We are an industrial fire service company. We attend tank yards, warehouses and car parks, and we build our own field equipment. Our crews still carry hose and nozzles into places where a roof or a cylinder may fail. We need a radio-controlled tracked chassis that carries the load and a water monitor to the fire while the crew stays back.

It drives through doorways, up loading ramps and over kerbs, and turns on the spot on dry concrete. It works in hose spray and muddy run-off, but not in flame. The operator must see ahead by video. If radio is lost or a stop button is pressed, it must stop and hold, even on a ramp. A crew must be able to change a track on site with hand tools, without opening the body.

The monitor is bought and brings its own hose. It needs a flange, 48 V and a link to the stop circuit.

Our workshop cuts, folds, welds and machines metal, and presses rubber. There is money for one dedicated mould, but none for press tools or plastic moulds.

| Need | Target or limit |
|---|---|
| Volume | 60 a year |
| Cost, with bought units | about 9,000 euros |
| Payload, spread over the deck | 200 kg |
| Length / width | 1,200 / 780 mm at most |
| Mass, unloaded | 125 kg at most |
| Supply and drive power | 48 V, 2,000 W |
| Speed | at least 3 km/h |
| Ramp, fully loaded | 30°, climb and hold |
| Kerb, square on | 100 mm |
| Ground clearance | at least 45 mm |
| Mixed running on one charge | 1.5 h |
| Radio range, open ground | 300 m |
| Monitor flange | ISO 9409-1-63-4-M6 |
| Jet reaction, chassis loaded | 750 N, 300 mm above the flange |

# The design

**What the ramp and the pivot ask**

1. I budget 98 kg for the chassis, so it weighs 298 kg loaded, or 2,923 N. The track's cord runs at 100.5 mm radius on the sprocket. On a 30° ramp with 5% rolling resistance, each sprocket needs 2,923 × (0.5 + 0.043) / 2 × 0.1005 = 80 Nm.

2. A pivot on dry concrete is harder. The tracks touch the ground over 749 mm and stand 596 mm apart. With friction of 0.85, each track must pull 0.85 × 2,923 × 749 / (4 × 596) = 781 N, plus 73 N of rolling resistance. That is about 86 Nm. A longer chassis would turn worse, so I stay well inside the length limit.

3. For landings off a kerb I assume 2.5 g with half the weight on one sprocket, about 3.7 kN.

**Two drives between the walls**

4. Each track has its own 1,000 W brushless motor, so steering needs no other mechanism. An in-line drive loses on width: motor and brake are 201 mm long, and a gearbox as deep as mine adds 85. Two of them need 572 mm. The hull is 460 mm inside, and could only grow to about 533 within the width limit. Right-angle reducers let the motors lie lengthwise.

5. A worm reducer at about 70% efficiency would give 3.2 × 30 × 0.7 = 67 Nm, too little for the ramp. A helical-hypoid unit at 92% gives 88 Nm at 100 rpm. At 40 A the peak would be 141 Nm, above the reducer's 130 Nm rating, so the drivers are limited to 36 A, which gives 127 Nm.

6. This reducer runs backwards, so each motor has a 4 Nm spring-applied brake. Holding on the ramp takes 73 / 30 = 2.4 Nm at the motor.

**Keeping the bearing under the track's pull**

7. I allow 3 kN of track pull: 1.3 kN of peak drive plus pretension. A bearing in the wall would leave the sprocket hanging outside it, and a bearing in the side plate would have to come off for every track change. So an aluminium housing reaches 62 mm out, into the sprocket. The 6205's middle is 15.5 mm from the track's centreline and 58 mm from the end of the reducer's pilot.

8. The bearing takes 3 × 73.5 / 58 = 3.8 kN, against a static rating of 7.8 kN. With a dynamic rating of 14 kN, its life is (14 / 3.8)³ million turns, about 8,300 h at 100 rpm. The C45 shaft bends at 46.5 Nm / 1,534 mm³ = 30 MPa there.

9. Housing and reducer centre in one bore of an 8 mm drive plate. The plate fills the hull's heel and is welded to wall, floor and tail, because the 3 mm wall alone should not take the landing.

**Tracks, sprockets and wheels**

10. The one mould goes to the track, since its lugs, tread and length must suit this machine. It is natural rubber, 100 mm wide, on 78 turns of 600 N aramid cord: over 45 kN. Its 64 lugs have the same 35 mm pitch as the sprocket's 18 gaps.

11. The sprocket is three routed polyethylene plates: a 25 mm toothed wheel between two 15 mm discs. The gaps are 9 mm deeper than the lugs, and holes in the inner disc let mud out. Six steel sleeves carry the clamp and the torque, 127 / (6 × 0.045) = 470 N each at peak.

12. Wheels are turned polyethylene. Steel ones of this shape would weigh about eight times as much, and plastic moulds are ruled out. Pressed-in steel cups hold the 6202 bearings, as bare plastic would lose its grip when hot.

13. Sprung wheels would ride better, but add arms and pivots for a machine at walking pace. I use fixed axles of quenched and tempered C45 bolted to the wall, with a 3 mm side plate that ties their outer ends together. Half the loaded weight on one wheel, with no help from the plate, gives 1,460 N × 31 mm = 45 Nm at the journal's shoulder, or about 137 MPa in its 15 mm.

14. The front idler is raised 132 mm above the last road wheel, so a kerb meets a run of track that rises at about 60°.

15. An M8 jack outside the wall moves the idler from 5 mm back to 10 mm forward. The inner bolt has a square neck, so the axle is tightened from outside. With the side plate off, the idler goes back 15 mm and the lugs can lift over the wheels.

**A wet hull with dry units**

16. At rated load each motor takes 48 × 25 = 1,200 W and gives 1,005 W, so both shed about 390 W. A sealed hull would trap that heat. Mine has vents and drains. Motors, drivers, battery and radio units are sealed to IP65 or better, and the rest of the power circuit sits in a gasketed box or has booted terminals.

17. The hull is S235: a 2 mm folded pan between 3 mm walls. Aluminium would save mass that the limit doesn't demand, at a higher price. The deck rests on walls and 25 mm square tubes. With all 200 kg at the middle of one cross rib, 226 Nm gives about 185 MPa. Six lashing eyes of 6 mm plate are welded to the deck along its ribs, each for 1 kN. At the worst lean along the rib that puts 29 N on each millimetre of the eye's foot, and 29 × 25 / 8 = 90 Nmm per millimetre gives about 135 MPa in the 2 mm sheet. A strap and half the load, spread over the 316 mm between two eyes, bend a long rib with 109 + 74 = 183 Nm, or 150 MPa. Strap and load pull against each other within the deck, so its six screws take only the load's 981 N down the ramp, 164 N each.

**Holding the monitor**

18. The flange sits on an aluminium boss and block, screwed through the deck into an 8 mm pad welded to two cross ribs and the wall. With the jet at its worst angle, a boss M6 takes about 3.0 kN and a block M8 about 2.9 kN, against proof loads of 11.6 and 21.2 kN in class 8.8.

19. The jet tips the chassis with 750 × 0.678 = 508 Nm. Loaded, it resists with 2,923 × 0.298 = 871 Nm sideways. Unloaded it would tip, so a plate on the monitor's block forbids the jet with less than 160 kg on the deck. The flange stands 473 mm from the right track's centreline, so a jet aimed down to the left tips with up to 750 × √(0.678² + 0.473²) = 620 Nm; centred, the load must be at least 620 / (9.81 × 0.298) − 98 = 114 kg. With 160 kg the chassis resists with 258 × 9.81 × 0.298 = 754 Nm, and the 134 Nm to spare cover a load 85 mm off centre. That holds on level ground, and the plate says so.

**Power and stopping**

20. A 48 V, 30 Ah pack sits low in the middle. Current runs through an 80 A fuse, a hand isolator and a contactor to two drivers. The stop button and the receiver's stop relays are in series and cut the contactor, brakes and driver enable without the processor.

21. No cable runs outside the hull. Heavy leads enter the electrical box through four glands; the others use coded M12 plugs. The aerials stand on the steel deck, which is their ground plane.

**Making**

- Hull, deck, plates and brackets: laser-cut and folded, with no press tools. Hull and deck are welded, then powder coated with bores masked.
- Axles, shafts, hubs, cups, housings and wheels: turned from bar.
- Sprocket plates: routed from sheet.
- Tracks: cured endless round the cord.
- Bought: motors, reducers, drivers, battery, radio, camera, operator's screen, switches, bearings, load plate, two lashing straps and fasteners.

**Assembly and service**

1. Weld and coat the hull; fit panel parts, radio and isolator.
2. Bolt in the gearmotors. Fit each shaft, bearing and housing as one cartridge, then the sprocket.
3. Hang the tracks, set the wheels into them, jack the idlers and fit the side plates.
4. Fit drivers, electrical box, harness and battery.
5. Fit deck, monitor mount and knob. The aerial leads have a loop, so the deck can be lifted to unplug them.

**Check against the brief**

- Length and width: met, about 1,040 mm at full track tension and 707 mm over the bolt heads.
- Mass: 98 kg budgeted, but the parts as drawn come to roughly 110 kg. That is still inside the limit; to be weighed.
- Payload: 200 kg spread is met, with 185 MPa at worst in the cross ribs against 235. The ribs welded under the deck stop short of the walls, so point loads belong over the cross ribs. At the ends of the deck's own ribs the 2 mm sheet alone bridges 10 mm. Spread, up to a quarter of the load falls on one rib and puts 147 MPa in a 25 mm strip of that sheet. Half the load on one rib would give 491 × 10 / 16.7 = 294 MPa, so the walls need seats under the rib ends before a load may stand on two ribs. On a 30° ramp a loose load slides once friction drops below 0.58, as it can on wet paint, so it is strapped to the deck's lashing eyes. Two straps across it, with 1 kN in each upright leg, hold it down to a friction of 981 / (1,699 + 4,000) = 0.17.
- Supply and power: met, 48 V and 2 × 1,000 W.
- Speed: met, 3.8 km/h at rated motor speed.
- Ramp: met on braking, and on torque at the 127 Nm peak, against 80 Nm, or 83 Nm at 110 kg. The continuous 88 Nm leaves 6% on an assumed rolling resistance; grip to be tested.
- Pivot: 86 of the 88 Nm continuous rating at the budgeted mass. At 110 kg it takes 89 Nm, just over that rating, so the time it may pivot must be worked out from the motors' heating, and tested. The 127 Nm peak is only 2% under the reducer's 130 Nm rating, so the drivers' limit must be set by measured torque.
- Kerb: to be tested. I estimate 200 MPa in the drive plate on landing; the wall round its bore is the place to watch. A nose-first landing with the same 3.7 kN on one front wheel would bring its axle to about 340 MPa without the side plate's help, above the 305 MPa or so at which plain C45 bar of this size yields. The axles are therefore of quenched and tempered C45, which yields at about 430 MPa in this size and costs a little more. At the wall that landing puts 3.7 × 65 = 240 Nm on one M12 bolt and 7 mm of sheet; the side plate's share must be worked out before release.
- Clearance: met, 50 mm under the hull. The side plates reach lower, but they stand inside the track loops, above the bottom run.
- Running time: to be tested; 1,440 Wh allows 960 W on average.
- Radio range: rated 300 m; to be tested on site.
- Monitor: flange met, supply and stop link too, through the socket under the mount; screws and loaded stability hold by calculation, pad and ribs to be load-tested.
- Video: met in equipment. Camera and sender are aboard, and the operator gets a portable 7-inch screen with its own receiver and battery, without which nobody would see the picture. Its range is to be tested on site.
- Spray, stop button, loss of radio and track change: to be tested.
- Tank yards: open. No unit is rated for explosive vapour, and natural rubber swells in fuel; the buyer must say if either is met there.
- Volume: open until the workshop hours are known; the one mould must cure 120 tracks a year.
- Cost: not costed; quotes and hours must be added up. Mild steel, fixed axles, turned wheels and a single mould serve it.

design.py (build123d, millimetres) builds the pieces and their assembly, and ends with product, the parts list, where each made piece names the folder of its shop programs. Its other words: bodies: what moves as one, the first standing still; joins: how the copies of a body hold; joints: a tree, each at 0 in the pose drawn; stops: copies that meet at the end of a range; couples: gears, screws, belts and cables; followers: pushed along until they touch; rolls: how it runs on the floor; cables: drawn only; order: each copy with the way it comes from, and how far; show: about six seconds of the product at work; along: threaded on before the wire is fixed; bends: pressed aside as the other moves; carries: the load of its use; yearly: how many are made in a year; spec: the ratings, loads, sizes and flows of such a product; drives: what moves each axis; tools: tool points with their payload; tolerances: datums, sizes and fits that matter, by piece. Part 1 of 3:

FILE: design.py
"""Tracked firefighting robot chassis: a welded hull between two rubber tracks, each driven by a brushless motor through a helical-hypoid reducer.

The nose points to -y and +x is the robot's left. A flat piece of the running gear lies in its own XY: X runs aft and Y up.
"""
import math

from build123d import *


SIDES = {-1: "right", 1: "left"}
UP = (Align.CENTER, Align.CENTER, Align.MIN)
DOWN = (Align.CENTER, Align.CENTER, Align.MAX)
CLEAR = {3: 3.4, 4: 4.5, 5: 5.5, 6: 6.6, 8: 9, 10: 11, 12: 12.5}  # clearance hole of each thread
TAP_DRILL = {4: 3.3, 5: 4.2, 6: 5, 8: 6.8, 10: 8.5, 12: 10.2}
CLINCH_HOLE = {"stud M4": 4, "standoff M3": 4.2, "nut M4": 5.4, "nut M5": 6.4}  # holes for self-clinching parts
BUTTON_HEAD = {3: (5.7, 1.65, 2), 4: (7.6, 2.2, 2.5), 5: (9.5, 2.75, 3), 6: (10.5, 3.3, 4), 8: (14, 4.4, 5)}  # ISO 7380: across, high, key
HEX_HEAD = {8: (13, 5.3), 10: (16, 6.4), 12: (18, 7.5)}  # ISO 4017: flats, high
SOCKET_HEAD = {4: (7, 3), 5: (8.5, 4), 6: (10, 5), 8: (13, 6)}  # ISO 4762: across, key
LOCK_NUT = {3: (5.5, 2.4, 4), 4: (7, 3.2, 5), 6: (10, 5.2, 7)}  # ISO 10511: flats, hexagon, overall
WASHER = {10: (10.5, 20, 2), 12: (13, 24, 2.5)}  # ISO 7089: bore, outside, thickness

# ---- Axes, as (y, z)
sprocket_at, sprocket_r = (389, 115), 97
wheel_r, wheel_z, wheel_pitch, first_wheel_y = 60, 78, 190, 210
road_wheels_at = [(first_wheel_y - k * wheel_pitch, wheel_z) for k in range(4)]
idler_at = (-435, 210)
roller_at, roller_r = (32, 242), 45
roller_travel = (-20, 5)  # the carrier roller is set against the top run by hand, and clamped
idler_rise, idler_travel = 30, (-5, 10)  # a jack pushes the idler forward and up; each mm takes up 1.7 mm of track
idler_release = -15  # with the side plate off it goes back this far, and the lugs lift over the wheels
idler_way = Vector(-1, 0).rotate(Axis.Z, -idler_rise)
fixed_axles_at = [*road_wheels_at, idler_at]

# ---- Track
track_w, track_x, band_t = 100, 298, 7
cord_w, cord_t = 94, 1  # 78 turns of aramid cord in the middle of the band: 45 kN, and 0.1 % of stretch at the drive's peak
cord_pins, cord_pin_d = 8, 1.5  # pins in the mould centre the cord, and leave their marks in both edges
tread_count, tread_start = 55, 20
bar_foot, bar_top, bar_h = 26, 18, 4
ridge_w, ridge_h = 5, 1.2  # a low rib between each two bars
cleat_count, cleat_w, cleat_pitch, cleat_h, cleat_taper = 4, 21, 26, 7, 20
lug_count, lug_l, lug_w, lug_h, lug_taper = 64, 18, 23, 12, 14  # one central row of drive lugs

# ---- Hull
sheet_t, bend_r = 2, 2
hull_half, wall_t = 233, 3
inner_half = hull_half - wall_t
floor_z, chine_z, deck_z = 50, 215, 280
floor_top, deck_under = floor_z + sheet_t, deck_z - sheet_t
nose_y, forefoot_y, heel_y, tail_y, brow_y = -474, -373, 472, 521, 410
hull_line = [(nose_y, deck_under), (nose_y, chine_z), (forefoot_y, floor_z), (heel_y, floor_z), (tail_y, chine_z), (brow_y, deck_under)]
slot_l, slot_w, slot_x, nose_slot_up, tail_slot_down = 122, 30, 140, 28, 33
vent_w, vent_run, vent_z = 30, 49, 243
vent_ys = [403 - 100 * k for k in range(9) if k != 4]  # the carrier roller takes the middle place
drain_d, drain_x, drain_ys = 8, 170, (-330, 70)
doubler_w, doubler_t, doubler_knee = 40, 4, -60
drive_plate_reach, drive_plate_t, drive_plate_r, drive_plate_heel_r = 58, 8, 12, 3  # it reaches this far ahead of and above the sprocket's axis
rib_size, rib_wall, rib_r, rib_vent_d = 25, 2, 3, 4
rib_ys, deck_rib_ys, deck_rib_l = (0, -252), (120, 350), 440
short_rib_ys, short_rib_l = (-45, -150), 335  # they end beside the block's pad
rib_under = deck_under - rib_size
rail_l, rail_w, rail_t, rail_inner_x, rail_outer_x = 260, 25, 10, 60, 113
rail_top = floor_top + rail_t
grommet_hole, grommet_bore = 24, 18  # plugs and lugs pass through
tie_size, tie_high, wall_tie_ys, bracket_tie_ys, bracket_tie_z = 19, 6, (-110, -280), (190, 310), 198

# ---- Deck and its fittings
deck_gap, deck_skirt, deck_bulge, skirt_short = bend_r, 20, 28, 4  # the deck lies flat on both walls; a slotted shim fills the gap at each screw once it is on
deck_screw_ys, deck_screw_z, deck_screw_hole = (314, -30, -375), 268, 6.5
lash_l, lash_top_l, lash_h, lash_t, lash_hole_d, lash_hole_z, lash_x = 60, 30, 30, 6, 16, 14, 188
lash_at = [*[(s * lash_x, y) for s in SIDES for y in deck_rib_ys], *[(x, short_rib_ys[1]) for x in (-lash_x, 80)]]  # each eye stands on a rib
load_plate_size, load_plate_t = (100, 30), 1
screen_at, screen_size = (0, 10), (190, 125, 30)
block_l, block_w, block_h, block_x, block_y = 168, 67, 45, 125, -146  # block_x: its inner face
boss_from_face, bulge_r, bulge_blend = 50, 52, 10
block_holes = [(x, y) for x in (12, 48) for y in (-62.5, 62.5)]
block_cbore_d, block_cbore_depth = 14, 14
side_hole_d, side_hole_depth, side_hole_y, side_hole_z = 9, 20, 75, 22
block_deck_hole = 11  # the deck floats under the block
boss_d, boss_h, boss_bore = 80, 53, 36
flange_pcd, flange_seat_d, flange_seat_depth, flange_dowel_d = 63, 40, 6, 6  # the boss's top is a tool flange to ISO 9409-1-63-4-M6
flange_tap_depth, flange_drill_depth, flange_dowel_depth = 14, 18, 8
boss_spigot_d, boss_spigot_h, boss_pcd, boss_tap_depth, boss_drill_depth = 48, 6, 64, 16, 20
boss_screws = [(boss_from_face + boss_pcd / 2 * math.cos(a), boss_pcd / 2 * math.sin(a)) for a in (0, math.tau / 3, -math.tau / 3)]
boss_cbore_d, boss_cbore_depth = 11, 17
pad_t, pad_inner_x, pad_notch, pad_drain_d, pad_drain_off = 8, 122, (12, 30), 5, 15
post_at, post_d, post_wall, post_top, post_hole_d = (155, -300), 55, 4, 308, 60
post_seat_d, post_seat_depth = 48, 16
shelf_w, shelf_l, shelf_t, shelf_hole_d = 76, 98, 6, 20
collar_d, collar_t, collar_spigot_h, collar_bore = 57, 3, 14, 12.2
knob_d, knob_h, knob_hub_d, knob_lobes = 76, 29, 47, 8
knob_float, knob_floor, knob_square, knob_screw_l = 0.3, 19, 9, 12  # the knob turns the battery isolator under the post
isolator_size, isolator_h, isolator_holes_apart, isolator_studs_apart, isolator_shaft_d, isolator_tap_depth = 68, 44, 54, 32, 12, 12
dome_x, dome_y, dome_d, dome_h, dome_rim = 60, -312, 74, 19, 4  # the aerials of the control and video links
dome_thread, dome_stem_l = 16, 14

# ---- Side plate
plate_x, plate_t = 342, 3
plate_rounds = [(sprocket_at, 73), ((roller_at[0], 202), 48), (idler_at, 46), (road_wheels_at[-1], 48), ((205, 75), 48)]
plate_hole_d = 9  # lets a key reach the sprocket's end screw
chevron_w, chevron_r = 17, 5
short_chevron, short_pitch, short_count = [(323, 180), (290, 130), (323, 82)], 77, 3
tall_chevron, tall_pitch, tall_count = [(95, 208), (50, 143), (87, 73)], 95, 6

# ---- Wheel stations; the bearings are sealed 6202, 15 x 35 x 11
wheel_w, wheel_edge, dish_depth, dish_rim = 66, 2, 2, 10
groove_w, wheel_groove_r, roller_groove_r = 25, 46, 24
roller_holes, roller_hole_d, roller_hole_r = 6, 10, 31
wheel_bearing = (15, 35, 11, 21.4)
cup_d, cup_floor_t, cup_bore, wheel_seat_d = 40, 2, 30, 39.9  # a steel cup holds each bearing; its knurl bites 0.4 a side, more than the polyethylene grows before it melts
cup_l = wheel_bearing[2] + cup_floor_t
wheel_bore = 21  # keeps the spacer in line for the axle
wheel_float = 0.3  # the cups' floors trap the wheel, with this room for a warm one to grow
bearing_out = wheel_w / 2 - dish_depth  # from the track's middle to a bearing's outer face
axle_base_d, axle_step_d, axle_step_l, axle_d = 25, 20, 5, 14.98
root_tap_depth, root_drill_depth, axle_tap_depth, axle_drill_depth = 21, 25, 24, 30
axle_flats, axle_flat_l = 22, 10
axle_shoulder = track_x - bearing_out - hull_half
axle_l = plate_x - hull_half - 0.5  # short of the plate, so that the bolt clamps the bearings
spacer_bore, bearing_spacer_l = 15.2, 2 * (bearing_out - wheel_bearing[2])
wheel_seat_floor = bearing_out - cup_l - wheel_float / 2
plate_spacer_d, plate_spacer_l = 26, plate_x - track_x - bearing_out
neck_square, neck_l, neck_slot_w = 12.6, 4, 13  # the idler's bolt is ISO 8678: its square neck runs in the wall, so the axle is tightened from outside by its flats
seat_size, seat_h, seat_back, jack_off, jack_l, jack_pitch = 20, 25, 60, 15, 80, 1.25

# ---- Drive; the reducer is a size 50 helical-hypoid box with a 25 H7 hollow output, the wall bearing a sealed 6205 with C3 clearance
gear_ratio, gear_efficiency, motor_torque, motor_rpm = 30, 0.92, 3.2, 3000
motor_amps, driver_limit_amps = 25, 36
reducer_w, reducer_half, reducer_centres, reducer_flange_at = 85, 60, 50, 88
reducer_pilot_d, reducer_pcd, reducer_tap_depth, hollow_l = 70, 85, 12, 92
reducer_x = inner_half - drive_plate_t - reducer_w / 2
motor_size, motor_l, motor_pcd, motor_pilot_d, motor_shaft_d, motor_shaft_l, brake_l = 80, 166, 90, 70, 19, 35, 35
motor_flange_t = 8
motor_y, motor_z = sprocket_at[0] - reducer_flange_at, sprocket_at[1] + reducer_centres
phase_plug_at, hall_plug_at, brake_plug_at, plug_reach = 141, 158, 184, 46  # behind the motor's flange
pilot_fit, pilot_hole_d, housing_pilot_l = reducer_pilot_d - 0.04, reducer_pilot_d + 0.8, 7  # reducer and housing centre in one H7 bore of the drive plate; the wall clears them
wall_bearing, wall_bearing_x = (25, 52, 15, 33.6), 275  # its housing reaches into the sprocket, so that it stands under the track
housing_d, housing_t, housing_boss_d, housing_l, housing_bore, housing_fillet = 112, 10, 64, 62, 45, 2
housing_gap = 2  # between the housing's boss and the sprocket that turns round it
housing_pcd, head_clear_d = 98, 14.5
clip_groove_d, clip_groove_w, clip_t = 55, 2.15, 2  # DIN 472 for a 52 bore
shaft_d, shaft_fit, shaft_collar_d, shaft_tap_depth, shaft_drill_depth = 25, 24.98, 32, 22, 28
shaft_seat_d, shaft_seat_limits = 25.01, (-0.008, 0.007)  # 25 k5 to m5 for the 6205, whose inner ring turns under the track's pull
key_w, key_h, key_l, keyseat_depth, keyway_to = 8, 7, 50, 4, 15.8  # DIN 6885 A
hub_key_l = 36  # DIN 6885 AB, in a keyseat that runs out at the shaft's end
teeth, teeth_t, disc_t, sprocket_turn = 18, groove_w, 15, 7
gap_root_r, gap_root_w, gap_mouth_w, gap_fillet = 76, 10, 20, 3.2  # 9 deeper than the lugs
mud_hole_d, mud_hole_r = 11, 81.5
rim_bolt_r = 80
sprocket_in, sprocket_out = track_x - teeth_t / 2 - disc_t, track_x + teeth_t / 2 + disc_t
hub_d, hub_flange_d, hub_flange_t, hub_pcd, hub_screws = 45, 109, 9, 90, 6
hub_nose_d, hub_nose_l = 31, 4  # bears on the wall bearing's inner ring, clear of its seal and circlip
end_washer_d, end_washer_t = 32, 5  # sunk in the hub's flange
sleeve_d, sleeve_hole_d = 14, 13.9  # steel sleeves take the screws' clamp and drive the polyethylene
clip_x, hub_x = wall_bearing_x + wall_bearing[2], sprocket_out + hub_flange_t
recess_d, recess_depth = housing_boss_d + 2 * housing_gap, hull_half + housing_l + housing_gap - sprocket_in - disc_t
shaft_in, shaft_out, shaft_collar_x = reducer_x - hollow_l / 2 + 1, hub_x - end_washer_t - 1, reducer_x + hollow_l / 2 + 1.5
key_xs = (reducer_x, shaft_out - hub_key_l + key_l / 2)
clamp_plate_t = 4

# ---- Battery bay
battery_size, battery_y = (300, 160, 140), -126
battery_rail_off = 98
tray_l, tray_lip, tray_play = 222, 30, 1
cushion_t, cushion_squeeze = 10, 3
strap_w = 40
battery_z = rail_top + sheet_t + cushion_t - cushion_squeeze
battery_post_x, battery_post_y = 110, 50
terminal_d, terminal_h, terminal_lead_z, main_fuse_h, charge_fuse_l = 20, 20, 11, 24, 40

# ---- Drivers and electrical box
rear_rail_y, rear_rail_off = 250, 65
bracket_t, bracket_l, bracket_foot_x, bracket_leg_x, bracket_tip_x, shelf_top = 3, 160, 101, 133, 222, 215
driver_size, driver_x, driver_holes = (84, 150, 40), 179, [(x, y) for x in (-26, 26) for y in (-69, 69)]
driver_power_y, driver_signal_y, driver_plug_z, driver_plug_h = 50, 22, 20, 4
box_half, box_l, box_y, box_h, box_lip, box_end_t = 80, 260, 210, 84, 19, 4
box_floor, box_top = rail_top + sheet_t, rail_top + box_h
lid_screws = [(s * (box_half + 10.5), y) for s in SIDES for y in (-118, 0, 118)]
lid_over, gasket_t, gasket_squeeze, gasket_w = 4, 3, 1, 12
lid_spacer_d, seal_washer_t = 8, 1
gland_thread, gland_x, gland_z = 20, 56, 90
socket_thread, socket_z, socket_inside, plug_outside = 16, 126, 10, 44
socket_pitch, socket_names = 28, {-1: ("right brake", "receiver", "payload", "video", "left brake"), 1: ("inlet", "right driver", "stop", "left driver", "gauge")}
socket_xs = [(k - 2) * socket_pitch for k in range(5)]
fuse_at, contactor_at, converter_at, bus_at = (gland_x, 135), (gland_x, 235), (-8, 122), (0, 288)
fuse_ears, contactor_ears, converter_ears, bus_ears, ear_t = (0, 31), (0, 30), (34, 0), (20, 0), 3
box_studs = [(x + s * dx, y + s * dy) for (x, y), (dx, dy) in ((fuse_at, fuse_ears), (contactor_at, contactor_ears), (converter_at, converter_ears), (bus_at, bus_ears)) for s in SIDES]
board_size, board_t, board_at, standoff_l = (80, 110), 1.6, (-8, 213), 12
board_holes = [(x, y) for x in (-35, 35) for y in (-50, 50)]
board_plugs = {"right brake": (-26, -48), "receiver": (-10.5, -48), "payload": (5.5, -48), "video": (14.2, -48), "left brake": (24.2, -48),
               "supply": (33, -34), "precharge": (33, 6), "coil": (35, 30), "inlet": (-35, 34), "right driver": (-19.5, 48), "stop": (0, 48), "left driver": (19.5, 48)}
terminal_z = battery_z + battery_size[2] + terminal_lead_z
grommets_at = {"minus": (-battery_post_x, terminal_z), "charge": (0, terminal_z), "receiver": (-socket_pitch, socket_z), "video": (socket_pitch, socket_z),
               "payload": (block_x + boss_from_face, 190), "plus": (171, gland_z)}

# ---- Control slope and nose, as (x, way up the face)
control_up, control_x = 65, 97
gauge_bezel, gauge_cut = (46, 27), (42, 23)
gauge_depth, gauge_socket_at = 20, 24
stop_hole_d, stop_cap_d, stop_stroke, stop_depth, stop_seal_t = 22.6, 33, 4, 36, 4  # 22 mm pilot device to IEC 60947-5-1: 22.3 to 22.7 once painted
inlet_cut, inlet_screw_x = (27, 20), 20
camera_d, camera_bezel_d, camera_l = 24, 28, 40
nose_screws = [(-95, 53), (69, 53), (-33, 134)]
radio_plate_line = [(-110, 38, 8), (85, 38, 8), (85, 150, 8), (-110, 150, 8)]
receiver_at, sender_at = (-35, 90), (48, 104)
receiver_ears, sender_ears, receiver_h, sender_h = (50, 0), (0, 29), 30, 22
radio_studs = [(x + s * dx, y + s * dy) for (x, y), (dx, dy) in ((receiver_at, receiver_ears), (sender_at, sender_ears)) for s in SIDES]

# ---- Transmitter
transmitter_at, transmitter_foot, transmitter_waist, transmitter_rim = (46, 270), (158, 108), (172, 118), (184, 126)
transmitter_seam, transmitter_face, transmitter_h, transmitter_wall = 70, 96, 160, 3
transmitter_stop_at, transmitter_stick_at = (-34, -25), (35, -7)
transmitter_recess, transmitter_plug_d, transmitter_plug_z = (68, 44, 8), 15, 40  # in each end: mouth, floor, depth
transmitter_post_d, transmitter_lip = 14, (1.5, 4)
aerial_foot, aerial_knee, aerial_tip = (-14, -64, 58), (-14, -102, 58), (28, -151, 210)


# ======== Drawing aids

def rounded(points):
    """A polygon; a third number rounds that corner."""
    with BuildSketch() as sketch:
        with BuildLine():
            Polyline(*[p[:2] for p in points], close=True)
        make_face()
        for x, y, r in (p for p in points if len(p) > 2):
            fillet(sketch.vertices().sort_by_distance((x, y, 0))[0], r)
    return sketch.sketch


def beside(line, gap):
    """The corners of a line that runs gap to the left of this one."""
    spots = [Vector(*p) for p in line]
    normals = [Vector(a.Y - b.Y, b.X - a.X).normalized() for a, b in zip(spots, spots[1:])]
    mitres = [(a + b) / (1 + a.dot(b)) for a, b in zip([normals[0], *normals], [*normals, normals[-1]])]
    return [tuple(p + m * gap)[:2] for p, m in zip(spots, mitres)]


def bent(line, t=sheet_t, r=bend_r):
    """The section of a sheet that lies to the left of the line, with an inside radius at each bend."""
    other = beside(line, t)
    lefts = [(b[0] - a[0]) * (c[1] - b[1]) > (b[1] - a[1]) * (c[0] - b[0]) for a, b, c in zip(line, line[1:], line[2:])]
    near = [(*p, r + t * left) for p, left in zip(line[1:], lefts)]
    far = [(*p, r + t * (not left)) for p, left in zip(other[1:], lefts)]
    return rounded([line[0], *near, line[-1], other[-1], *far[::-1], other[0]])


def stroke(line, w):
    """A round-ended band along a line."""
    with BuildSketch() as sketch:
        add(rounded([*beside(line, -w / 2), *beside(line, w / 2)[::-1]]))
        with Locations(line[0], line[-1]):
            Circle(w / 2)
    return sketch.sketch


def half_section(points):
    """The section of a turned piece from (diameter, z); a third number chamfers that corner."""
    spots, corners = [Vector(p[0] / 2, 0, p[1]) for p in points], []
    for k, (spot, p) in enumerate(zip(spots, points)):
        neighbours = (spots[k - 1], spots[(k + 1) % len(spots)])
        corners += [spot + (n - spot).normalized() * p[2] for n in neighbours] if len(p) > 2 else [spot]
    return Face(Wire.make_polygon(corners))


def tapped_end(d, end, way, tap_depth, drill_depth):
    """The corners of a blind tapped hole in the end of a turned piece, from its mouth to the drill's point."""
    core = TAP_DRILL[d]
    return [(d, end), (d, end + way * tap_depth), (core, end + way * tap_depth), (core, end + way * drill_depth), (0, end + way * (drill_depth + 0.3 * core))]


def wrap(rounds):
    """The arcs and straights of a band drawn anticlockwise round these (centre, radius)."""
    rounds = [(Vector(*c), r) for c, r in rounds]
    pairs = list(zip(rounds, [*rounds[1:], rounds[0]]))
    normals = [(b - a).normalized().rotate(Axis.Z, -math.degrees(math.acos((ra - rb) / (b - a).length))) for (a, ra), (b, rb) in pairs]
    edges = []
    for k, ((a, ra), (b, rb)) in enumerate(pairs):
        on, off = normals[k - 1], normals[k]
        edges += [Edge.make_three_point_arc(a + on * ra, a + (on + off).normalized() * ra, a + off * ra), Edge.make_line(a + off * ra, b + off * rb)]
    return edges


def track_rounds(depth):
    """What the track runs round, at this depth in its band."""
    return [(c, r + depth) for c, r in ((sprocket_at, sprocket_r), (roller_at, roller_r), (idler_at, wheel_r), (road_wheels_at[-1], wheel_r))]


def along_track(count, start, depth):
    """Places at an even pitch on the cord line, moved to this depth in the band; Z points outward."""
    edges, spots = wrap(track_rounds(band_t / 2)), []
    length = sum(e.length for e in edges)
    for k in range(count):
        run = (start + k * length / count) % length
        for edge in edges:
            if run <= edge.length:
                break
            run -= edge.length
        way = edge.tangent_at(run / edge.length)
        normal = Vector(way.Y, -way.X)
        spots.append(Plane(edge.position_at(run / edge.length) + normal * (depth - band_t / 2), x_dir=way, z_dir=normal).location)
    return spots


def hull_face(low, high):
    """An outer face of the hull, from its lower edge: Y runs up it and Z points out. Forward X is x, aft it is -x."""
    rise = Vector(0, high[0] - low[0], high[1] - low[1]).normalized()
    across_it = Vector(-1 if low[0] > 0 else 1, 0, 0)
    return Plane((0, *low), x_dir=across_it, z_dir=across_it.cross(rise))


def idler_line(way):
    """The place so far along the idler's travel."""
    return tuple(Vector(*idler_at) + idler_way * way)[:2]


def axle_holes(d, idler_slot):
    """A hole for each road wheel's bolt, and the idler's slot."""
    with BuildSketch() as holes:
        with Locations(*road_wheels_at):
            Circle(d / 2)
        add(idler_slot)
    return holes.sketch


def neck_slot():
    """Guides the square neck of the idler's bolt."""
    with BuildSketch() as slot, Locations(idler_line((idler_release + idler_travel[1]) / 2)):
        Rectangle(idler_travel[1] - idler_release + neck_slot_w, neck_slot_w, rotation=-idler_rise)
    return slot.sketch


def ring(count, r, start=0):
    return [(r * math.cos(a), r * math.sin(a)) for a in (math.radians(start + 360 * k / count) for k in range(count))]


bow_face, nose_face = hull_face(hull_line[1], hull_line[0]), hull_face(hull_line[2], hull_line[1])
tail_face, control_face = hull_face(hull_line[3], hull_line[4]), hull_face(hull_line[4], hull_line[5])
tail_slot_up = math.dist(hull_line[3], hull_line[4]) - tail_slot_down
reducer_holes = ring(4, reducer_pcd / 2, 45)
housing_holes, hub_holes = ring(4, housing_pcd / 2), ring(hub_screws, hub_pcd / 2)
motor_holes, flange_holes = ring(4, motor_pcd / 2, 45), ring(4, flange_pcd / 2, 45)
isolator_holes = [(s * isolator_holes_apart / 2, t * isolator_holes_apart / 2) for s in SIDES for t in SIDES]


# ======== Hull weldment

def make_hull_pan():
    """Bow, nose, floor, tail and control slope, folded from one blank."""
    with BuildPart() as pan:
        extrude(Plane.YZ * bent(hull_line), inner_half, both=True)
        with BuildSketch(bow_face):
            with Locations(*[(s * slot_x, nose_slot_up) for s in SIDES]):
                SlotOverall(slot_l, slot_w)
            with Locations((0, nose_slot_up)):
                Circle(camera_d / 2 + 0.25)
        extrude(amount=-sheet_t, mode=Mode.SUBTRACT)
        with BuildSketch(nose_face), Locations(*nose_screws):
            Circle(CLEAR[5] / 2)
        extrude(amount=-sheet_t, mode=Mode.SUBTRACT)
        with BuildSketch(Plane.XY.offset(floor_z)), Locations(*[(s * drain_x, y) for s in SIDES for y in drain_ys]):
            Circle(drain_d / 2)
        extrude(amount=sheet_t, mode=Mode.SUBTRACT)
        with BuildSketch(tail_face), Locations(*[(s * slot_x, tail_slot_up) for s in SIDES]):
            SlotOverall(slot_l, slot_w)
        extrude(amount=-sheet_t, mode=Mode.SUBTRACT)
        with BuildSketch(control_face):
            with Locations((-control_x, control_up)):
                Rectangle(*gauge_cut)
            with Locations((0, control_up)):
                Circle(stop_hole_d / 2)
            with Locations((control_x, control_up)):
                RectangleRounded(*inlet_cut, 3)
                with GridLocations(2 * inlet_screw_x, 0, 2, 1):
                    Circle(CLEAR[3] / 2)
        extrude(amount=-sheet_t, mode=Mode.SUBTRACT)
    return pan.part


def make_hull_side():
    with BuildPart() as side:
        with BuildSketch():
            add(rounded([hull_line[0], *[(*p, bend_r + sheet_t) for p in hull_line[1:-1]], hull_line[-1]]))
            with Locations(*[(y + vent_run / 2, vent_z - vent_run / 2) for y in vent_ys]):
                SlotCenterToCenter(vent_run * math.sqrt(2), vent_w, rotation=-45, mode=Mode.SUBTRACT)
            add(axle_holes(CLEAR[12], neck_slot()), mode=Mode.SUBTRACT)
            with Locations((roller_at[0], roller_at[1] + sum(roller_travel) / 2)):
                SlotOverall(roller_travel[1] - roller_travel[0] + CLEAR[12], CLEAR[12], rotation=90, mode=Mode.SUBTRACT)
            with Locations(sprocket_at):
                Circle(pilot_hole_d / 2, mode=Mode.SUBTRACT)
                with Locations(*reducer_holes):
                    Circle(CLEAR[8] / 2, mode=Mode.SUBTRACT)
                with Locations(*housing_holes):
                    Circle(CLEAR[6] / 2, mode=Mode.SUBTRACT)
        extrude(amount=wall_t)
        with Locations(*[(y, deck_screw_z, wall_t) for y in deck_screw_ys]):
            Hole(CLINCH_HOLE["nut M5"] / 2)
    return side.part


def make_axle_doubler():
    line = [road_wheels_at[0], road_wheels_at[-1], idler_line(doubler_knee), idler_line(idler_travel[1])]
    with BuildPart() as doubler:
        with BuildSketch() as plan:
            add(stroke(line, doubler_w))
            for corner in line[1:3]:
                fillet(plan.vertices().sort_by_distance((*corner, 0))[:2], doubler_w / 2)
            add(axle_holes(CLEAR[12], neck_slot()), mode=Mode.SUBTRACT)
        extrude(amount=doubler_t)
    return doubler.part


def make_drive_plate():
    """It fills the hull's heel, so that floor and tail take the moment of the overhung sprocket off the wall. Its origin is the sprocket's axis."""
    heel, chine = (Vector(*p) - Vector(*sprocket_at) for p in beside(hull_line, sheet_t)[3:5])
    aft = heel.X + (chine.X - heel.X) * (drive_plate_reach - heel.Y) / (chine.Y - heel.Y)
    with BuildPart() as plate:
        with BuildSketch():
            add(rounded([(-drive_plate_reach, heel.Y), (heel.X, heel.Y, drive_plate_heel_r), (aft, drive_plate_reach), (-drive_plate_reach, drive_plate_reach, drive_plate_r)]))
        extrude(amount=drive_plate_t)
        with Locations((0, 0, drive_plate_t)):
            Hole(reducer_pilot_d / 2)
            with Locations(*reducer_holes):
                Hole(CLEAR[8] / 2)
            with Locations(*housing_holes):
                Hole(6 / 2)
    return plate.part


def make_bulkhead():
    """X is x and Y is z. The lower corners clear the doublers and let water drain."""
    notch_x, notch_z = inner_half - 12, wheel_z + doubler_w / 2 + 6
    half = [(notch_x, floor_top), (notch_x, notch_z, 4), (inner_half, notch_z), (inner_half, rib_under)]
    with BuildPart() as bulkhead:
        with BuildSketch():
            add(rounded([*half, *[(-p[0], *p[1:]) for p in half[::-1]]]))
            with Locations(*grommets_at.values()):
                Circle(grommet_hole / 2, mode=Mode.SUBTRACT)
        extrude(amount=sheet_t)
    return bulkhead.part


def square_tube(length):
    with BuildSketch(Plane.YZ.offset(-length / 2)) as section:
        RectangleRounded(rib_size, rib_size, rib_r)
        RectangleRounded(rib_size - 2 * rib_wall, rib_size - 2 * rib_wall, rib_r - rib_wall, mode=Mode.SUBTRACT)
    return section.sketch


def make_cross_rib():
    with BuildPart() as rib:
        extrude(square_tube(2 * inner_half), 2 * inner_half)
        with Locations(Plane.XZ.offset(rib_size / 2)):
            Hole(rib_vent_d / 2, rib_size / 2)  # vents the tube while it is welded shut
    return rib.part


def make_floor_rail():
    with BuildPart() as rail:
        Box(rail_l, rail_w, rail_t, align=UP)
        with Locations(*[(s * x, 0, rail_t) for s in SIDES for x in (rail_inner_x, rail_outer_x)]):
            Hole(6 / 2)
    return rail.part


def make_jack_seat():
    """Its end at X = 0 is welded to the outside of the wall; the jack runs along Z."""
    with BuildPart() as seat:
        Box(seat_h, seat_size, seat_size, align=(Align.MIN, Align.CENTER, Align.CENTER))
        with Locations((jack_off, 0, seat_size / 2)):
            Hole(8 / 2)
    return seat.part


def make_post_shelf():
    with BuildPart() as shelf:
        with BuildSketch():
            with Locations((0, (shelf_l - shelf_w) / 2)):
                RectangleRounded(shelf_w, shelf_l, 8)
            Circle(shelf_hole_d / 2, mode=Mode.SUBTRACT)
            with Locations(*isolator_holes):
                Circle(CLEAR[5] / 2, mode=Mode.SUBTRACT)
        extrude(amount=shelf_t)
    return shelf.part


def make_post():
    h, bore = post_top - rib_under, post_d - 2 * post_wall
    with BuildPart() as post:
        revolve(half_section([(bore, 0), (post_d, 0), (post_d, h, 0.5), (post_seat_d, h, 0.5), (post_seat_d, h - post_seat_depth), (bore, h - post_seat_depth)]), Axis.Z)
    return post.part


# ======== Deck

def make_deck():
    """A flat lid with bowed ends that overhang the hull, and a skirt turned down over each wall."""
    edge, low = hull_half + deck_gap + sheet_t, deck_z - deck_skirt
    flat = edge - bend_r - sheet_t
    with BuildPart() as deck:
        section = Plane.XZ.offset(-brow_y + skirt_short) * bent([(edge, low), (edge, deck_z), (-edge, deck_z), (-edge, low)])
        extrude(section, brow_y - nose_y - 2 * skirt_short, dir=(0, -1, 0))
        with BuildSketch(Plane.XY.offset(deck_under)):
            with BuildLine():
                bow = ThreePointArc((-flat, nose_y), (0, nose_y - deck_bulge), (flat, nose_y))
                stern = ThreePointArc((flat, brow_y), (0, brow_y + deck_bulge), (-flat, brow_y))
                Line(bow @ 1, stern @ 0)
                Line(stern @ 1, bow @ 0)
            make_face()
        extrude(amount=sheet_t)
        with Locations((0, 0, deck_z)):
            with Locations(post_at):
                Hole(post_hole_d / 2)
            with Locations(*[(s * dome_x, dome_y) for s in SIDES]):
                Hole(dome_thread / 2 + 0.25)
            with Locations((block_x, block_y)):
                with Locations(*block_holes):
                    Hole(block_deck_hole / 2)
                with Locations((boss_from_face, 0)):
                    Hole(boss_bore / 2 + 1)
        with BuildSketch(Plane.YZ), Locations(*[(y, deck_screw_z) for y in deck_screw_ys]):
            Circle(deck_screw_hole / 2)
        extrude(amount=edge, both=True, mode=Mode.SUBTRACT)
    return deck.part


def make_deck_rib():
    with BuildPart() as rib:
        extrude(square_tube(deck_rib_l), deck_rib_l)
    return rib.part


def make_short_rib():
    with BuildPart() as rib:
        extrude(square_tube(short_rib_l), short_rib_l)
    return rib.part


def make_lashing_eye():
    """Stands along a deck rib and takes a strap's hook; the two bought straps are left out"""
    with BuildPart() as eye:
        with BuildSketch():
            add(rounded([(-lash_l / 2, 0), (lash_l / 2, 0), (lash_top_l / 2, lash_h, 10), (-lash_top_l / 2, lash_h, 10)]))
            with Locations((0, lash_hole_z)):
                Circle(lash_hole_d / 2, mode=Mode.SUBTRACT)
        extrude(amount=lash_t)
    return eye.part


def make_block_pad():
    """Welded to both cross ribs and the wall, it carries the deck block and the monitor's socket. The notch clears a deck nut."""
    inner, outer = pad_inner_x - block_x, inner_half - block_x
    fore, aft = rib_ys[1] + rib_size / 2 - block_y, rib_ys[0] - rib_size / 2 - block_y
    notch_x, notch_y = outer - pad_notch[0], aft - pad_notch[1]
    with BuildPart() as pad:
        extrude(rounded([(inner, fore), (outer, fore), (outer, notch_y), (notch_x, notch_y, 5), (notch_x, aft), (inner, aft)]), pad_t)
        with Locations((0, 0, pad_t)):
            with Locations(*block_holes):
                Hole(8 / 2)
            with Locations((boss_from_face, 0)):
                Hole(socket_thread / 2)
                with Locations((pad_drain_off, 0)):
                    Hole(pad_drain_d / 2)
    return pad.part


def make_deck_block():
    """The mount for the water monitor, whose lead goes down the bore; its inner face is at X = 0."""
    with BuildPart() as block:
        with BuildSketch() as plan:
            Rectangle(block_w, block_l, align=(Align.MIN, Align.CENTER))
            with Locations((boss_from_face, 0)):
                Circle(bulge_r)
            split(bisect_by=Plane.YZ)
            fillet([v for v in plan.vertices() if abs(v.X - block_w) < 0.01 and abs(v.Y) < bulge_r], bulge_blend)
        extrude(amount=block_h)
        with Locations((0, 0, block_h)):
            with Locations(*block_holes):
                CounterBoreHole(CLEAR[8] / 2, block_cbore_d / 2, block_cbore_depth)
            with Locations((boss_from_face, 0)):
                CounterBoreHole(boss_bore / 2, boss_spigot_d / 2, boss_spigot_h + 1)
        with Locations(*[Location((x, y, 0), (180, 0, 0)) for x, y in boss_screws]):
            CounterBoreHole(CLEAR[6] / 2, boss_cbore_d / 2, boss_cbore_depth)
        with BuildSketch(Plane.YZ), Locations(*[(s * side_hole_y, side_hole_z) for s in SIDES]):
            Circle(side_hole_d / 2)
        extrude(amount=side_hole_depth, mode=Mode.SUBTRACT)
    return block.part


def make_monitor_boss():
    """A monitor with its own hose inlet centres in the seat, is clocked by the dowel and is held by four M6 screws."""
    spigot, seat = boss_spigot_d - 0.1, boss_h - flange_seat_depth
    with BuildPart() as boss:
        revolve(half_section([(boss_bore, -boss_spigot_h, 0.5), (spigot, -boss_spigot_h, 1), (spigot, 0), (boss_d, 0, 0.5), (boss_d, boss_h, 1),
                              (flange_seat_d, boss_h, 0.8), (flange_seat_d, seat), (boss_bore, seat)]), Axis.Z)
        with Locations(*[Location((x - boss_from_face, y, 0), (180, 0, 0)) for x, y in boss_screws]):
            CounterBoreHole(TAP_DRILL[6] / 2, 6 / 2, boss_tap_depth, boss_drill_depth)
        with Locations((0, 0, boss_h)), Locations(*flange_holes):
            CounterBoreHole(TAP_DRILL[6] / 2, 6 / 2, flange_tap_depth, flange_drill_depth)
        dowel_hole = half_section([(0, 0), (flange_dowel_d, 0), (flange_dowel_d, -flange_dowel_depth), (0, -flange_dowel_depth - 0.3 * flange_dowel_d)])
        revolve(Pos(0, -flange_pcd / 2, boss_h) * dowel_hole, Axis((0, -flange_pcd / 2, 0), (0, 0, 1)), mode=Mode.SUBTRACT)
    return boss.part


def make_post_collar():
    """Guides the isolator's shaft; bonded into the post with retaining compound."""
    spigot = post_seat_d - 0.08
    with BuildPart() as collar:
        revolve(half_section([(collar_bore, -collar_spigot_h), (spigot, -collar_spigot_h, 1), (spigot, 0), (collar_d, 0), (collar_d, collar_t, 0.8), (collar_bore, collar_t)]), Axis.Z)
    return collar.part


# ======== Running gear

def chevron(line):
    """A slot along a line of two arms, with square ends and rounded corners."""
    top, knee, foot = (Vector(*p) for p in line)
    longer = [tuple(p)[:2] for p in (top + (top - knee).normalized() * chevron_r, knee, foot + (foot - knee).normalized() * chevron_r)]
    outer, inner = beside(longer, -chevron_w / 2), beside(longer, chevron_w / 2)
    return rounded([*[(*p, chevron_r) for p in outer], (*inner[2], chevron_r), inner[1], (*inner[0], chevron_r)])


def make_side_plate():
    with BuildPart() as plate:
        with BuildSketch():
            add(Face(Wire(wrap(plate_rounds))))
            for line, pitch, count in ((short_chevron, short_pitch, short_count), (tall_chevron, tall_pitch, tall_count)):
                slot = chevron(line)
                with Locations(*[(-k * pitch, 0) for k in range(count)]):
                    add(slot, mode=Mode.SUBTRACT)
            add(axle_holes(CLEAR[10], stroke([idler_line(way) for way in idler_travel], CLEAR[10])), mode=Mode.SUBTRACT)
            with Locations(roller_at):
                SlotCenterToCenter(-2 * roller_travel[0], CLEAR[10], rotation=90, mode=Mode.SUBTRACT)
            with Locations(sprocket_at):
                Circle(plate_hole_d / 2, mode=Mode.SUBTRACT)
        extrude(amount=plate_t)
    return plate.part


def track_layer(low, high):
    """The loop between two depths in the band."""
    with BuildSketch() as layer:
        add(Face(Wire(wrap(track_rounds(high)))))
        add(Face(Wire(wrap(track_rounds(low)))), mode=Mode.SUBTRACT)
    return layer.sketch


def make_track_cord():
    """The tension member, wound endless; its turns are drawn as one ply"""
    with BuildPart() as cord:
        extrude(track_layer((band_t - cord_t) / 2, (band_t + cord_t) / 2), cord_w / 2, both=True)
    return cord.part


def make_track():
    """One endless moulding, cured round its cord."""
    cord = make_track_cord()
    with BuildPart() as cleat:
        with BuildSketch(Plane.XY.offset(bar_h)):
            Rectangle(bar_top, cleat_w)
        extrude(amount=cleat_h, taper=cleat_taper)
    with BuildPart() as tread:
        extrude(Plane.XZ * rounded([(-bar_foot / 2, -band_t / 2), (bar_foot / 2, -band_t / 2), (bar_top / 2, bar_h), (-bar_top / 2, bar_h)]), track_w / 2, both=True)
        with GridLocations(0, cleat_pitch, 1, cleat_count):
            add(cleat.part)
    with BuildPart() as ridge:
        extrude(Plane.XZ * rounded([(-ridge_w / 2 - 1, -1), (ridge_w / 2 + 1, -1), (ridge_w / 2 - 1, ridge_h), (1 - ridge_w / 2, ridge_h)]), track_w / 2, both=True)
    with BuildPart() as lug:
        with BuildSketch(Plane.XY.offset(2)):
            Rectangle(lug_l, lug_w)
        extrude(amount=-lug_h - 2, taper=lug_taper)
    with BuildPart() as track:
        extrude(track_layer(0, band_t), track_w / 2, both=True)
        half_pitches = along_track(2 * tread_count, tread_start, band_t)
        with Locations(*half_pitches[::2]):
            add(tread.part)
        with Locations(*half_pitches[1::2]):
            add(ridge.part)
        with Locations(*along_track(lug_count, math.radians(sprocket_turn) * (sprocket_r + band_t / 2), 0)):
            add(lug.part)
        add(cord, mode=Mode.SUBTRACT)
        with Locations(*[Pos(spot.position) for spot in along_track(cord_pins, 0, band_t / 2)]), Locations(*[(0, 0, s * track_w / 2) for s in SIDES]):
            Cylinder(cord_pin_d / 2, track_w - cord_w, mode=Mode.SUBTRACT)
    return track.part


def wheel_section(r, groove_r, dish_d):
    """A twin wheel with a groove for the lugs and a seat for a bearing's cup in each face."""
    half = [(2 * groove_r, groove_w / 2), (2 * r, groove_w / 2), (2 * r, wheel_w / 2, wheel_edge), (dish_d + 2 * dish_depth, wheel_w / 2), (dish_d, bearing_out),
            (wheel_seat_d, bearing_out, 0.5), (wheel_seat_d, wheel_seat_floor), (wheel_bore, wheel_seat_floor)]
    return half_section([*half, *[(p[0], -p[1], *p[2:]) for p in half[::-1]]])


def make_road_wheel():
    with BuildPart() as wheel:
        revolve(wheel_section(wheel_r, wheel_groove_r, 2 * (wheel_r - dish_rim)), Axis.Z)
    return wheel.part


def make_carrier_roller():
    with BuildPart() as roller:
        revolve(wheel_section(roller_r, roller_groove_r, cup_d + 3), Axis.Z)
        with Locations((0, 0, wheel_w / 2)), PolarLocations(roller_hole_r, roller_holes):
            Hole(roller_hole_d / 2)
    return roller.part


def make_bearing_cup():
    """Knurled outside; the seat is N7, and its floor touches the outer ring only. Z = 0 is its mouth."""
    seat, depth = wheel_bearing[1] - 0.02, wheel_bearing[2]
    with BuildPart() as cup:
        revolve(half_section([(cup_bore, -cup_l), (cup_d, -cup_l, 0.8), (cup_d, 0), (seat, 0, 0.5), (seat, -depth), (cup_bore, -depth)]), Axis.Z)
    return cup.part


def make_axle():
    """Z = 0 bears on the hull wall. Both ends are tapped, so that it slides along the wall into the track with its wheel on."""
    step = axle_shoulder - axle_step_l
    with BuildPart() as axle:
        revolve(half_section([*tapped_end(12, 0, 1, root_tap_depth, root_drill_depth)[::-1], (axle_base_d, 0, 0.5), (axle_base_d, step, 0.5), (axle_step_d, step),
                              (axle_step_d, axle_shoulder), (axle_d, axle_shoulder), (axle_d, axle_l, 0.8), *tapped_end(10, axle_l, -1, axle_tap_depth, axle_drill_depth)]), Axis.Z)
        with Locations(*[(s * (axle_flats + axle_base_d) / 2, 0, step) for s in SIDES]):
            Box(axle_base_d, axle_base_d, axle_flat_l, align=DOWN, mode=Mode.SUBTRACT)
    return axle.part


def make_bearing_spacer():
    with BuildPart() as spacer:
        revolve(half_section([(spacer_bore, 0, 0.3), (axle_step_d, 0, 0.3), (axle_step_d, bearing_spacer_l, 0.3), (spacer_bore, bearing_spacer_l, 0.3)]), Axis.Z)
    return spacer.part


def make_plate_spacer():
    with BuildPart() as spacer:
        revolve(half_section([(spacer_bore, 0, 0.3), (axle_step_d, 0), (axle_step_d, 2), (plate_spacer_d, 2, 0.5), (plate_spacer_d, plate_spacer_l, 0.5), (spacer_bore, plate_spacer_l, 0.3)]), Axis.Z)
    return spacer.part


# ======== Sprocket and its shaft

def sprocket_blank(bore=hub_d):
    with BuildSketch() as blank:
        Circle(sprocket_r)
        Circle(bore / 2, mode=Mode.SUBTRACT)
        with PolarLocations(rim_bolt_r, teeth):
            Circle(CLEAR[6] / 2, mode=Mode.SUBTRACT)
        with Locations(*hub_holes):
            Circle(sleeve_hole_d / 2, mode=Mode.SUBTRACT)
    return blank.sketch


def tooth_gap():
    """One gap, on the X axis; its flanks run on past the rim."""
    over = gap_mouth_w - gap_root_w / 2
    reach = 2 * sprocket_r - gap_root_r
    return rounded([(gap_root_r, -gap_root_w / 2, gap_fillet), (reach, -over), (reach, over), (gap_root_r, gap_root_w / 2, gap_fillet)])


def make_sprocket_wheel():
    """Its top faces the hull; the recess clears the end of the bearing housing."""
    gap = tooth_gap()
    with BuildPart() as wheel:
        with BuildSketch():
            add(sprocket_blank())
            with PolarLocations(0, teeth, 180 / teeth):
                add(gap, mode=Mode.SUBTRACT)
        extrude(amount=teeth_t)
        with Locations((0, 0, teeth_t)):
            Hole(recess_d / 2, recess_depth)
    return wheel.part


def make_sprocket_disc():
    """Carries the band outside the lugs, and guides them."""
    with BuildPart() as disc:
        extrude(sprocket_blank(), disc_t)
    return disc.part


def make_relief_disc():
    """The inner disc, which turns round the bearing housing; each lug presses the mud in its tooth gap out through a hole."""
    with BuildPart() as disc:
        extrude(sprocket_blank(recess_d), disc_t)
        with Locations((0, 0, disc_t)), PolarLocations(mud_hole_r, teeth, 180 / teeth):
            Hole(mud_hole_d / 2)
    return disc.part


def make_sprocket_sleeve():
    length = sprocket_out - sprocket_in
    with BuildPart() as sleeve:
        revolve(half_section([(CLEAR[8], 0), (sleeve_d, 0, 0.5), (sleeve_d, length, 0.5), (CLEAR[8], length)]), Axis.Z)
    return sleeve.part


def make_sprocket_hub():
    """Z = 0 is its outer face: the flange lies outside the sprocket, and the body reaches in to the wall bearing."""
    end, body, sink = hub_x - clip_x, hub_d - 0.2, end_washer_d + 1
    with BuildPart() as hub:
        revolve(half_section([(shaft_d, end_washer_t, 0.5), (sink, end_washer_t), (sink, 0, 0.5), (hub_flange_d, 0, 0.5), (hub_flange_d, hub_flange_t, 0.5), (body, hub_flange_t),
                              (body, end - hub_nose_l, 1), (hub_nose_d, end - hub_nose_l), (hub_nose_d, end, 0.3), (shaft_d, end, 0.8)]), Axis.Z)
        Box(keyway_to, key_w, end, align=(Align.MIN, Align.CENTER, Align.MIN), mode=Mode.SUBTRACT)
        with Locations((0, 0, hub_flange_t)), Locations(*hub_holes):
            Hole(8 / 2)
    return hub.part


def make_end_washer():
    """Under the shaft's end screw, it clamps the hub and the wall bearing's inner ring against the shaft's collar, and shuts the key in."""
    with BuildPart() as washer:
        Cylinder(end_washer_d / 2, end_washer_t, align=UP)
        Hole(CLEAR[8] / 2)
    return washer.part


def make_drive_shaft():
    """Z is the distance from the robot's middle. The wall bearing alone locates it; it floats on its key in the reducer, and draws out from outside."""
    with BuildPart() as shaft:
        revolve(half_section([(0, shaft_in), (shaft_fit, shaft_in, 1), (shaft_fit, shaft_collar_x), (shaft_collar_d, shaft_collar_x, 0.5), (shaft_collar_d, wall_bearing_x, 0.5),
                              (shaft_seat_d, wall_bearing_x), (shaft_seat_d, clip_x - 0.5), (shaft_fit, clip_x), (shaft_fit, shaft_out, 1),
                              *tapped_end(8, shaft_out, -1, shaft_tap_depth, shaft_drill_depth)]), Axis.Z)
        with BuildSketch(Plane.YZ.offset(shaft_d / 2 - keyseat_depth)), Locations(*[(0, x) for x in key_xs]):
            SlotOverall(key_l, key_w, rotation=90)
        extrude(amount=key_h, mode=Mode.SUBTRACT)
    return shaft.part

def make_bearing_housing():
    """Z = 0 bears on the wall, and the pilot reaches into the drive plate. The large holes clear the heads of the reducer's screws."""
    seat, floor = wall_bearing[1] - 0.02, wall_bearing_x - hull_half
    clip = floor + wall_bearing[2]
    with BuildPart() as housing:
        revolve(half_section([(housing_bore, -housing_pilot_l), (pilot_fit, -housing_pilot_l, 0.8), (pilot_fit, 0), (housing_d, 0, 0.5), (housing_d, housing_t, 0.5),
                              (housing_boss_d, housing_t), (housing_boss_d, housing_l, 1), (seat, housing_l, 0.8), (seat, clip + clip_groove_w), (clip_groove_d, clip + clip_groove_w),
                              (clip_groove_d, clip), (seat, clip), (seat, floor), (housing_bore, floor)]), Axis.Z)
        fillet(housing.edges().filter_by_position(Axis.Z, housing_t, housing_t).filter_by(GeomType.CIRCLE).sort_by(SortBy.RADIUS)[0], housing_fillet)
        with Locations((0, 0, housing_t)):
            with Locations(*housing_holes):
                Hole(CLEAR[6] / 2)
            with Locations(*reducer_holes):
                Hole(head_clear_d / 2)
    return housing.part


def make_clamp_plate():
    """A ring round the bearing housing. Screwed down on the sleeves, it shuts the sprocket's plates in."""
    with BuildPart() as plate:
        Cylinder(hub_flange_d / 2, clamp_plate_t, align=UP)
        Hole(recess_d / 2)
        with Locations(*hub_holes):
            Hole(CLEAR[8] / 2)
    return plate.part


# ======== Battery bay, driver brackets and electrical box

def make_battery_tray():
    edge = battery_size[0] / 2 + tray_play + bend_r + sheet_t
    with BuildPart() as tray:
        extrude(Plane.XZ * bent([(-edge, tray_lip), (-edge, 0), (edge, 0), (edge, tray_lip)]), tray_l / 2, both=True)
        with Locations(*[(s * x, t * battery_rail_off, sheet_t) for s in SIDES for t in SIDES for x in (rail_inner_x, rail_outer_x)]):
            Hole(CLEAR[6] / 2)
    return tray.part


def make_battery_cushion():
    with BuildPart() as cushion:
        with BuildSketch():
            RectangleRounded(battery_size[0] - 10, battery_size[1] - 10, 10)
            with GridLocations(battery_size[0] / 2 - 15, 0, 2, 1):
                RectangleRounded(105, 100, 10, mode=Mode.SUBTRACT)
        extrude(amount=cushion_t)
    return cushion.part


def make_battery_strap():
    """Drawn down onto the tray, it presses the battery into its cushion."""
    leg, top = battery_size[1] / 2 + 0.5, cushion_t - cushion_squeeze + battery_size[2]
    with BuildPart() as strap:
        extrude(Plane.YZ * bent([(-tray_l / 2, 0), (-leg, 0), (-leg, top), (leg, top), (leg, 0), (tray_l / 2, 0)]), strap_w / 2, both=True)
        with Locations(*[(0, s * battery_rail_off, sheet_t) for s in SIDES]):
            Hole(CLEAR[6] / 2)
    return strap.part


def make_driver_bracket():
    """Stands on the rails and holds a driver over its motor, behind the vents."""
    under = shelf_top - rail_top - bracket_t
    with BuildPart() as bracket:
        extrude(Plane.XZ * bent([(bracket_foot_x, 0), (bracket_leg_x, 0), (bracket_leg_x, under), (bracket_tip_x, under)], bracket_t, 4), bracket_l / 2, both=True)
        with Locations(*[(rail_outer_x, s * rear_rail_off, bracket_t) for s in SIDES]):
            Hole(CLEAR[6] / 2)
        with Locations(*[(driver_x + x, y, under + bracket_t) for x, y in driver_holes]):
            Hole(CLINCH_HOLE["nut M4"] / 2)
    return bracket.part


def make_box_shell():
    lip = box_half + box_lip
    under = box_h - sheet_t
    with BuildPart() as shell:
        extrude(Plane.XZ * bent([(-lip, under), (-box_half, under), (-box_half, 0), (box_half, 0), (box_half, under), (lip, under)]), box_l / 2, both=True)
        with Locations(*[(x, y, box_h) for x, y in lid_screws]):
            Hole(CLINCH_HOLE["nut M4"] / 2)
        with Locations((0, -box_y, sheet_t)):
            with Locations(*[(s * rail_inner_x, rear_rail_y + t * rear_rail_off) for s in SIDES for t in SIDES]):
                Hole(CLEAR[6] / 2)
            with Locations(*box_studs):
                Hole(CLINCH_HOLE["stud M4"] / 2)
            with Locations(board_at), Locations(*board_holes):
                Hole(CLINCH_HOLE["standoff M3"] / 2)
    return shell.part


def make_box_end():
    """X is x and Y is z; the glands and sockets screw straight into it. Its seam weld, dressed flush, fills the two corners under the gasket; the bead is left out"""
    half = box_half - sheet_t
    with BuildPart() as end:
        extrude(rounded([(-half, box_floor, bend_r), (half, box_floor, bend_r), (half, box_top), (-half, box_top)]), box_end_t)
        with Locations(*[(s * gland_x, gland_z, box_end_t) for s in SIDES]):
            Hole(gland_thread / 2)
        with Locations(*[(x, socket_z, box_end_t) for x in socket_xs]):
            Hole(socket_thread / 2)
    return end.part


def lid_outline():
    with BuildSketch() as outline:
        RectangleRounded(2 * (box_half + box_lip), box_l + 2 * lid_over, 5)
        with Locations(*lid_screws):
            Circle(CLEAR[4] / 2, mode=Mode.SUBTRACT)
    return outline.sketch


def make_box_lid():
    with BuildPart() as lid:
        extrude(lid_outline(), sheet_t)
    return lid.part


def make_box_gasket():
    with BuildPart() as gasket:
        with BuildSketch():
            add(lid_outline())
            with Locations(*lid_screws):
                Circle(lid_spacer_d / 2, mode=Mode.SUBTRACT)
            RectangleRounded(2 * (box_half - 2 * sheet_t), box_l + 2 * (lid_over - gasket_w), 3, mode=Mode.SUBTRACT)
        extrude(amount=gasket_t)
    return gasket.part


def make_control_board():
    """Mixes the radio's channels for the two drivers, precharges them, and switches the brakes and the contactor."""
    with BuildPart() as board:
        with BuildSketch():
            Rectangle(*board_size)
            with Locations(*board_holes):
                Circle(3.2 / 2, mode=Mode.SUBTRACT)
        extrude(amount=board_t)
    return board.part


def make_radio_plate():
    """Lies against the inside of the nose and carries the receiver and the video sender."""
    with BuildPart() as plate:
        with BuildSketch():
            add(rounded(radio_plate_line))
            with Locations(*nose_screws):
                Circle(CLINCH_HOLE["nut M5"] / 2, mode=Mode.SUBTRACT)
            with Locations(*radio_studs):
                Circle(CLINCH_HOLE["stud M4"] / 2, mode=Mode.SUBTRACT)
        extrude(amount=sheet_t)
    return plate.part


# ======== Bought units

def make_reducer_case():
    """Z is the output axis and X points to the motor."""
    half, top = reducer_w / 2, reducer_centres + 34
    input_axis = Plane((0, reducer_centres, 0), x_dir=(0, 1, 0), z_dir=(1, 0, 0))
    with BuildPart() as case:
        with BuildSketch(), Locations((0, (top - reducer_half) / 2)):
            RectangleRounded(2 * reducer_half, top + reducer_half, 8)
        extrude(amount=half, both=True)
        with Locations(*[(0, top - 16, s * half) for s in SIDES]), GridLocations(26, 0, 4, 1):
            Box(21, 20, 24, mode=Mode.SUBTRACT)  # pockets between the cooling ribs
        revolve(half_section([(0, -half - 2.5), (pilot_fit, -half - 2.5, 0.5), (pilot_fit, half + 2.5, 0.5), (0, half + 2.5)]), Axis.Z)
        with BuildSketch(input_axis):
            Circle(33)
        extrude(amount=reducer_flange_at)
        with BuildSketch(input_axis.offset(reducer_flange_at)):
            RectangleRounded(motor_size, motor_size, 3)
            with Locations(*motor_holes):
                Circle(6 / 2, mode=Mode.SUBTRACT)
        extrude(amount=-13)
        revolve(input_axis * half_section([(0, -52), (20.1, -52), (20.1, -40.1), (27, -40.1), (27, 40), (32.1, 40), (32.1, reducer_flange_at - 4), (motor_pilot_d + 0.1, reducer_flange_at - 4),
                                          (motor_pilot_d + 0.1, reducer_flange_at), (0, reducer_flange_at)]), Axis((0, reducer_centres, 0), (1, 0, 0)), mode=Mode.SUBTRACT)
        Cylinder(40, 24.2, mode=Mode.SUBTRACT)
        Hole(40.1 / 2)
        with Locations(*[(x, y, s * half) for x, y in reducer_holes for s in SIDES]):
            Cylinder(8 / 2, 2 * reducer_tap_depth, mode=Mode.SUBTRACT)
    return case.part


def make_reducer_wheel():
    """The hypoid wheel on its hollow shaft."""
    half = hollow_l / 2
    with BuildPart() as wheel:
        revolve(half_section([(shaft_d, -half, 1), (40, -half), (40, -12), (75, -12), (75, 12), (40, 12), (40, half), (shaft_d, half, 1)]), Axis.Z)
        Box(keyway_to, key_w, hollow_l, align=(Align.MIN, Align.CENTER, Align.CENTER), mode=Mode.SUBTRACT)
    return wheel.part


def make_reducer_pinion():
    """Z = 0 is the motor's flange; the hollow input takes its keyed shaft. The helical stage and the hypoid pinion are drawn as one shaft"""
    middle = reducer_flange_at
    with BuildPart() as pinion:
        revolve(half_section([(motor_shaft_d, 5), (32, 5), (32, middle - 40.1), (24, middle - 40.1), (24, middle + 40), (20, middle + 40), (20, middle + 51), (0, middle + 51),
                              (0, motor_shaft_l), (motor_shaft_d, motor_shaft_l)]), Axis.Z)
        Box(12.3, 6, motor_shaft_l, align=(Align.MIN, Align.CENTER, Align.MIN), mode=Mode.SUBTRACT)
    return pinion.part


def make_motor_stator():
    """An 80 mm frame. Z = 0 is its flange, and its sockets look along X."""
    with BuildPart() as stator:
        with BuildSketch():
            RectangleRounded(motor_size, motor_size, 3)
            with Locations(*motor_holes):
                Circle(CLEAR[6] / 2, mode=Mode.SUBTRACT)
        extrude(amount=-motor_flange_t)
        with BuildSketch(Plane.XY.offset(-motor_flange_t)):
            Rectangle(motor_size, motor_size)
            with GridLocations(motor_size, motor_size, 2, 2):
                RectangleRounded(31, 31, 7, mode=Mode.SUBTRACT)
        extrude(amount=motor_flange_t - motor_l)
        Cylinder(motor_pilot_d / 2, 3, align=UP)
        for behind, d in ((phase_plug_at, 18), (hall_plug_at, 12)):
            with BuildSketch(Plane.YZ), Locations((0, -behind)):
                Circle(d / 2)
            extrude(amount=plug_reach)
        revolve(half_section([(0, 3), (20.1, 3), (20.1, -19.9), (42, -19.9), (42, -128.1), (15.1, -128.1), (15.1, -motor_l), (0, -motor_l)]), Axis.Z, mode=Mode.SUBTRACT)
    return stator.part


def make_motor_rotor():
    tail = -motor_l - 16
    with BuildPart() as rotor:
        revolve(half_section([(0, motor_shaft_l), (motor_shaft_d - 0.02, motor_shaft_l, 1), (motor_shaft_d - 0.02, 3), (20, 3), (20, -20), (41, -20), (41, -128), (15, -128), (15, tail), (0, tail)]), Axis.Z)
        with BuildSketch(Plane.YZ), Locations((0, 20)):
            SlotOverall(25, 6, rotation=90)
        extrude(amount=12)
    return rotor.part


def make_brake_magnet():
    """Spring-applied, 4 N m; Z = 0 is the motor's flange."""
    with BuildPart() as brake:
        with BuildSketch(Plane.YZ), Locations((0, -brake_plug_at)):
            Circle(5)
        extrude(amount=plug_reach)
        with Locations((0, 0, -motor_l)):
            Cylinder(37, brake_l, align=DOWN)
            Cylinder(30, 17, align=DOWN, mode=Mode.SUBTRACT)
        chamfer(brake.edges().sort_by(Axis.Z)[0], 2)
    return brake.part


def make_brake_disc():
    with BuildPart() as disc:
        revolve(half_section([(15, -motor_l - 8), (58, -motor_l - 8), (58, -motor_l - 16), (15, -motor_l - 16)]), Axis.Z)
    return disc.part


def make_motor_driver():
    """Its sockets look along -X, and its fins lie toward the vents."""
    w, length, h = driver_size
    with BuildPart() as driver:
        Box(w, length, 4, align=UP)
        Box(w, length - 24, h, align=UP)
        with Locations(*[(w / 2, 0, z) for z in range(9, h, 7)]):
            Box(28, length, 4, mode=Mode.SUBTRACT)
        with Locations(*[(x, y, 4) for x, y in driver_holes]):
            Hole(CLEAR[4] / 2)
        with Locations(*[(-w / 2, s * y, driver_plug_z) for y in (driver_power_y, driver_signal_y) for s in SIDES]):
            Box(2 * driver_plug_h, 20, 14)
    return driver.part


def terminal():
    """The section of an M10 stud on its insulating collar; the lug and its nut are left out"""
    return half_section([(0, 0), (terminal_d, 0), (terminal_d, 6, 0.5), (10, 6), (10, terminal_h, 1), (0, terminal_h)])


def make_battery():
    top = battery_size[2]
    with BuildPart() as battery:
        Box(*battery_size, align=UP)
        fillet(battery.edges(), 4)
        for x in (s * battery_post_x for s in SIDES):
            revolve(Pos(x, battery_post_y, top) * terminal(), Axis((x, battery_post_y, 0), (0, 0, 1)))
        with Locations((0, battery_post_y, top)):
            Box(22, 12, 2 * terminal_lead_z, align=UP)  # the charging socket
        with BuildSketch(Plane.XZ.offset(-battery_post_y)), Locations((0, top + terminal_lead_z)):
            Circle(16 / 2)
        extrude(amount=-14)
    return battery.part
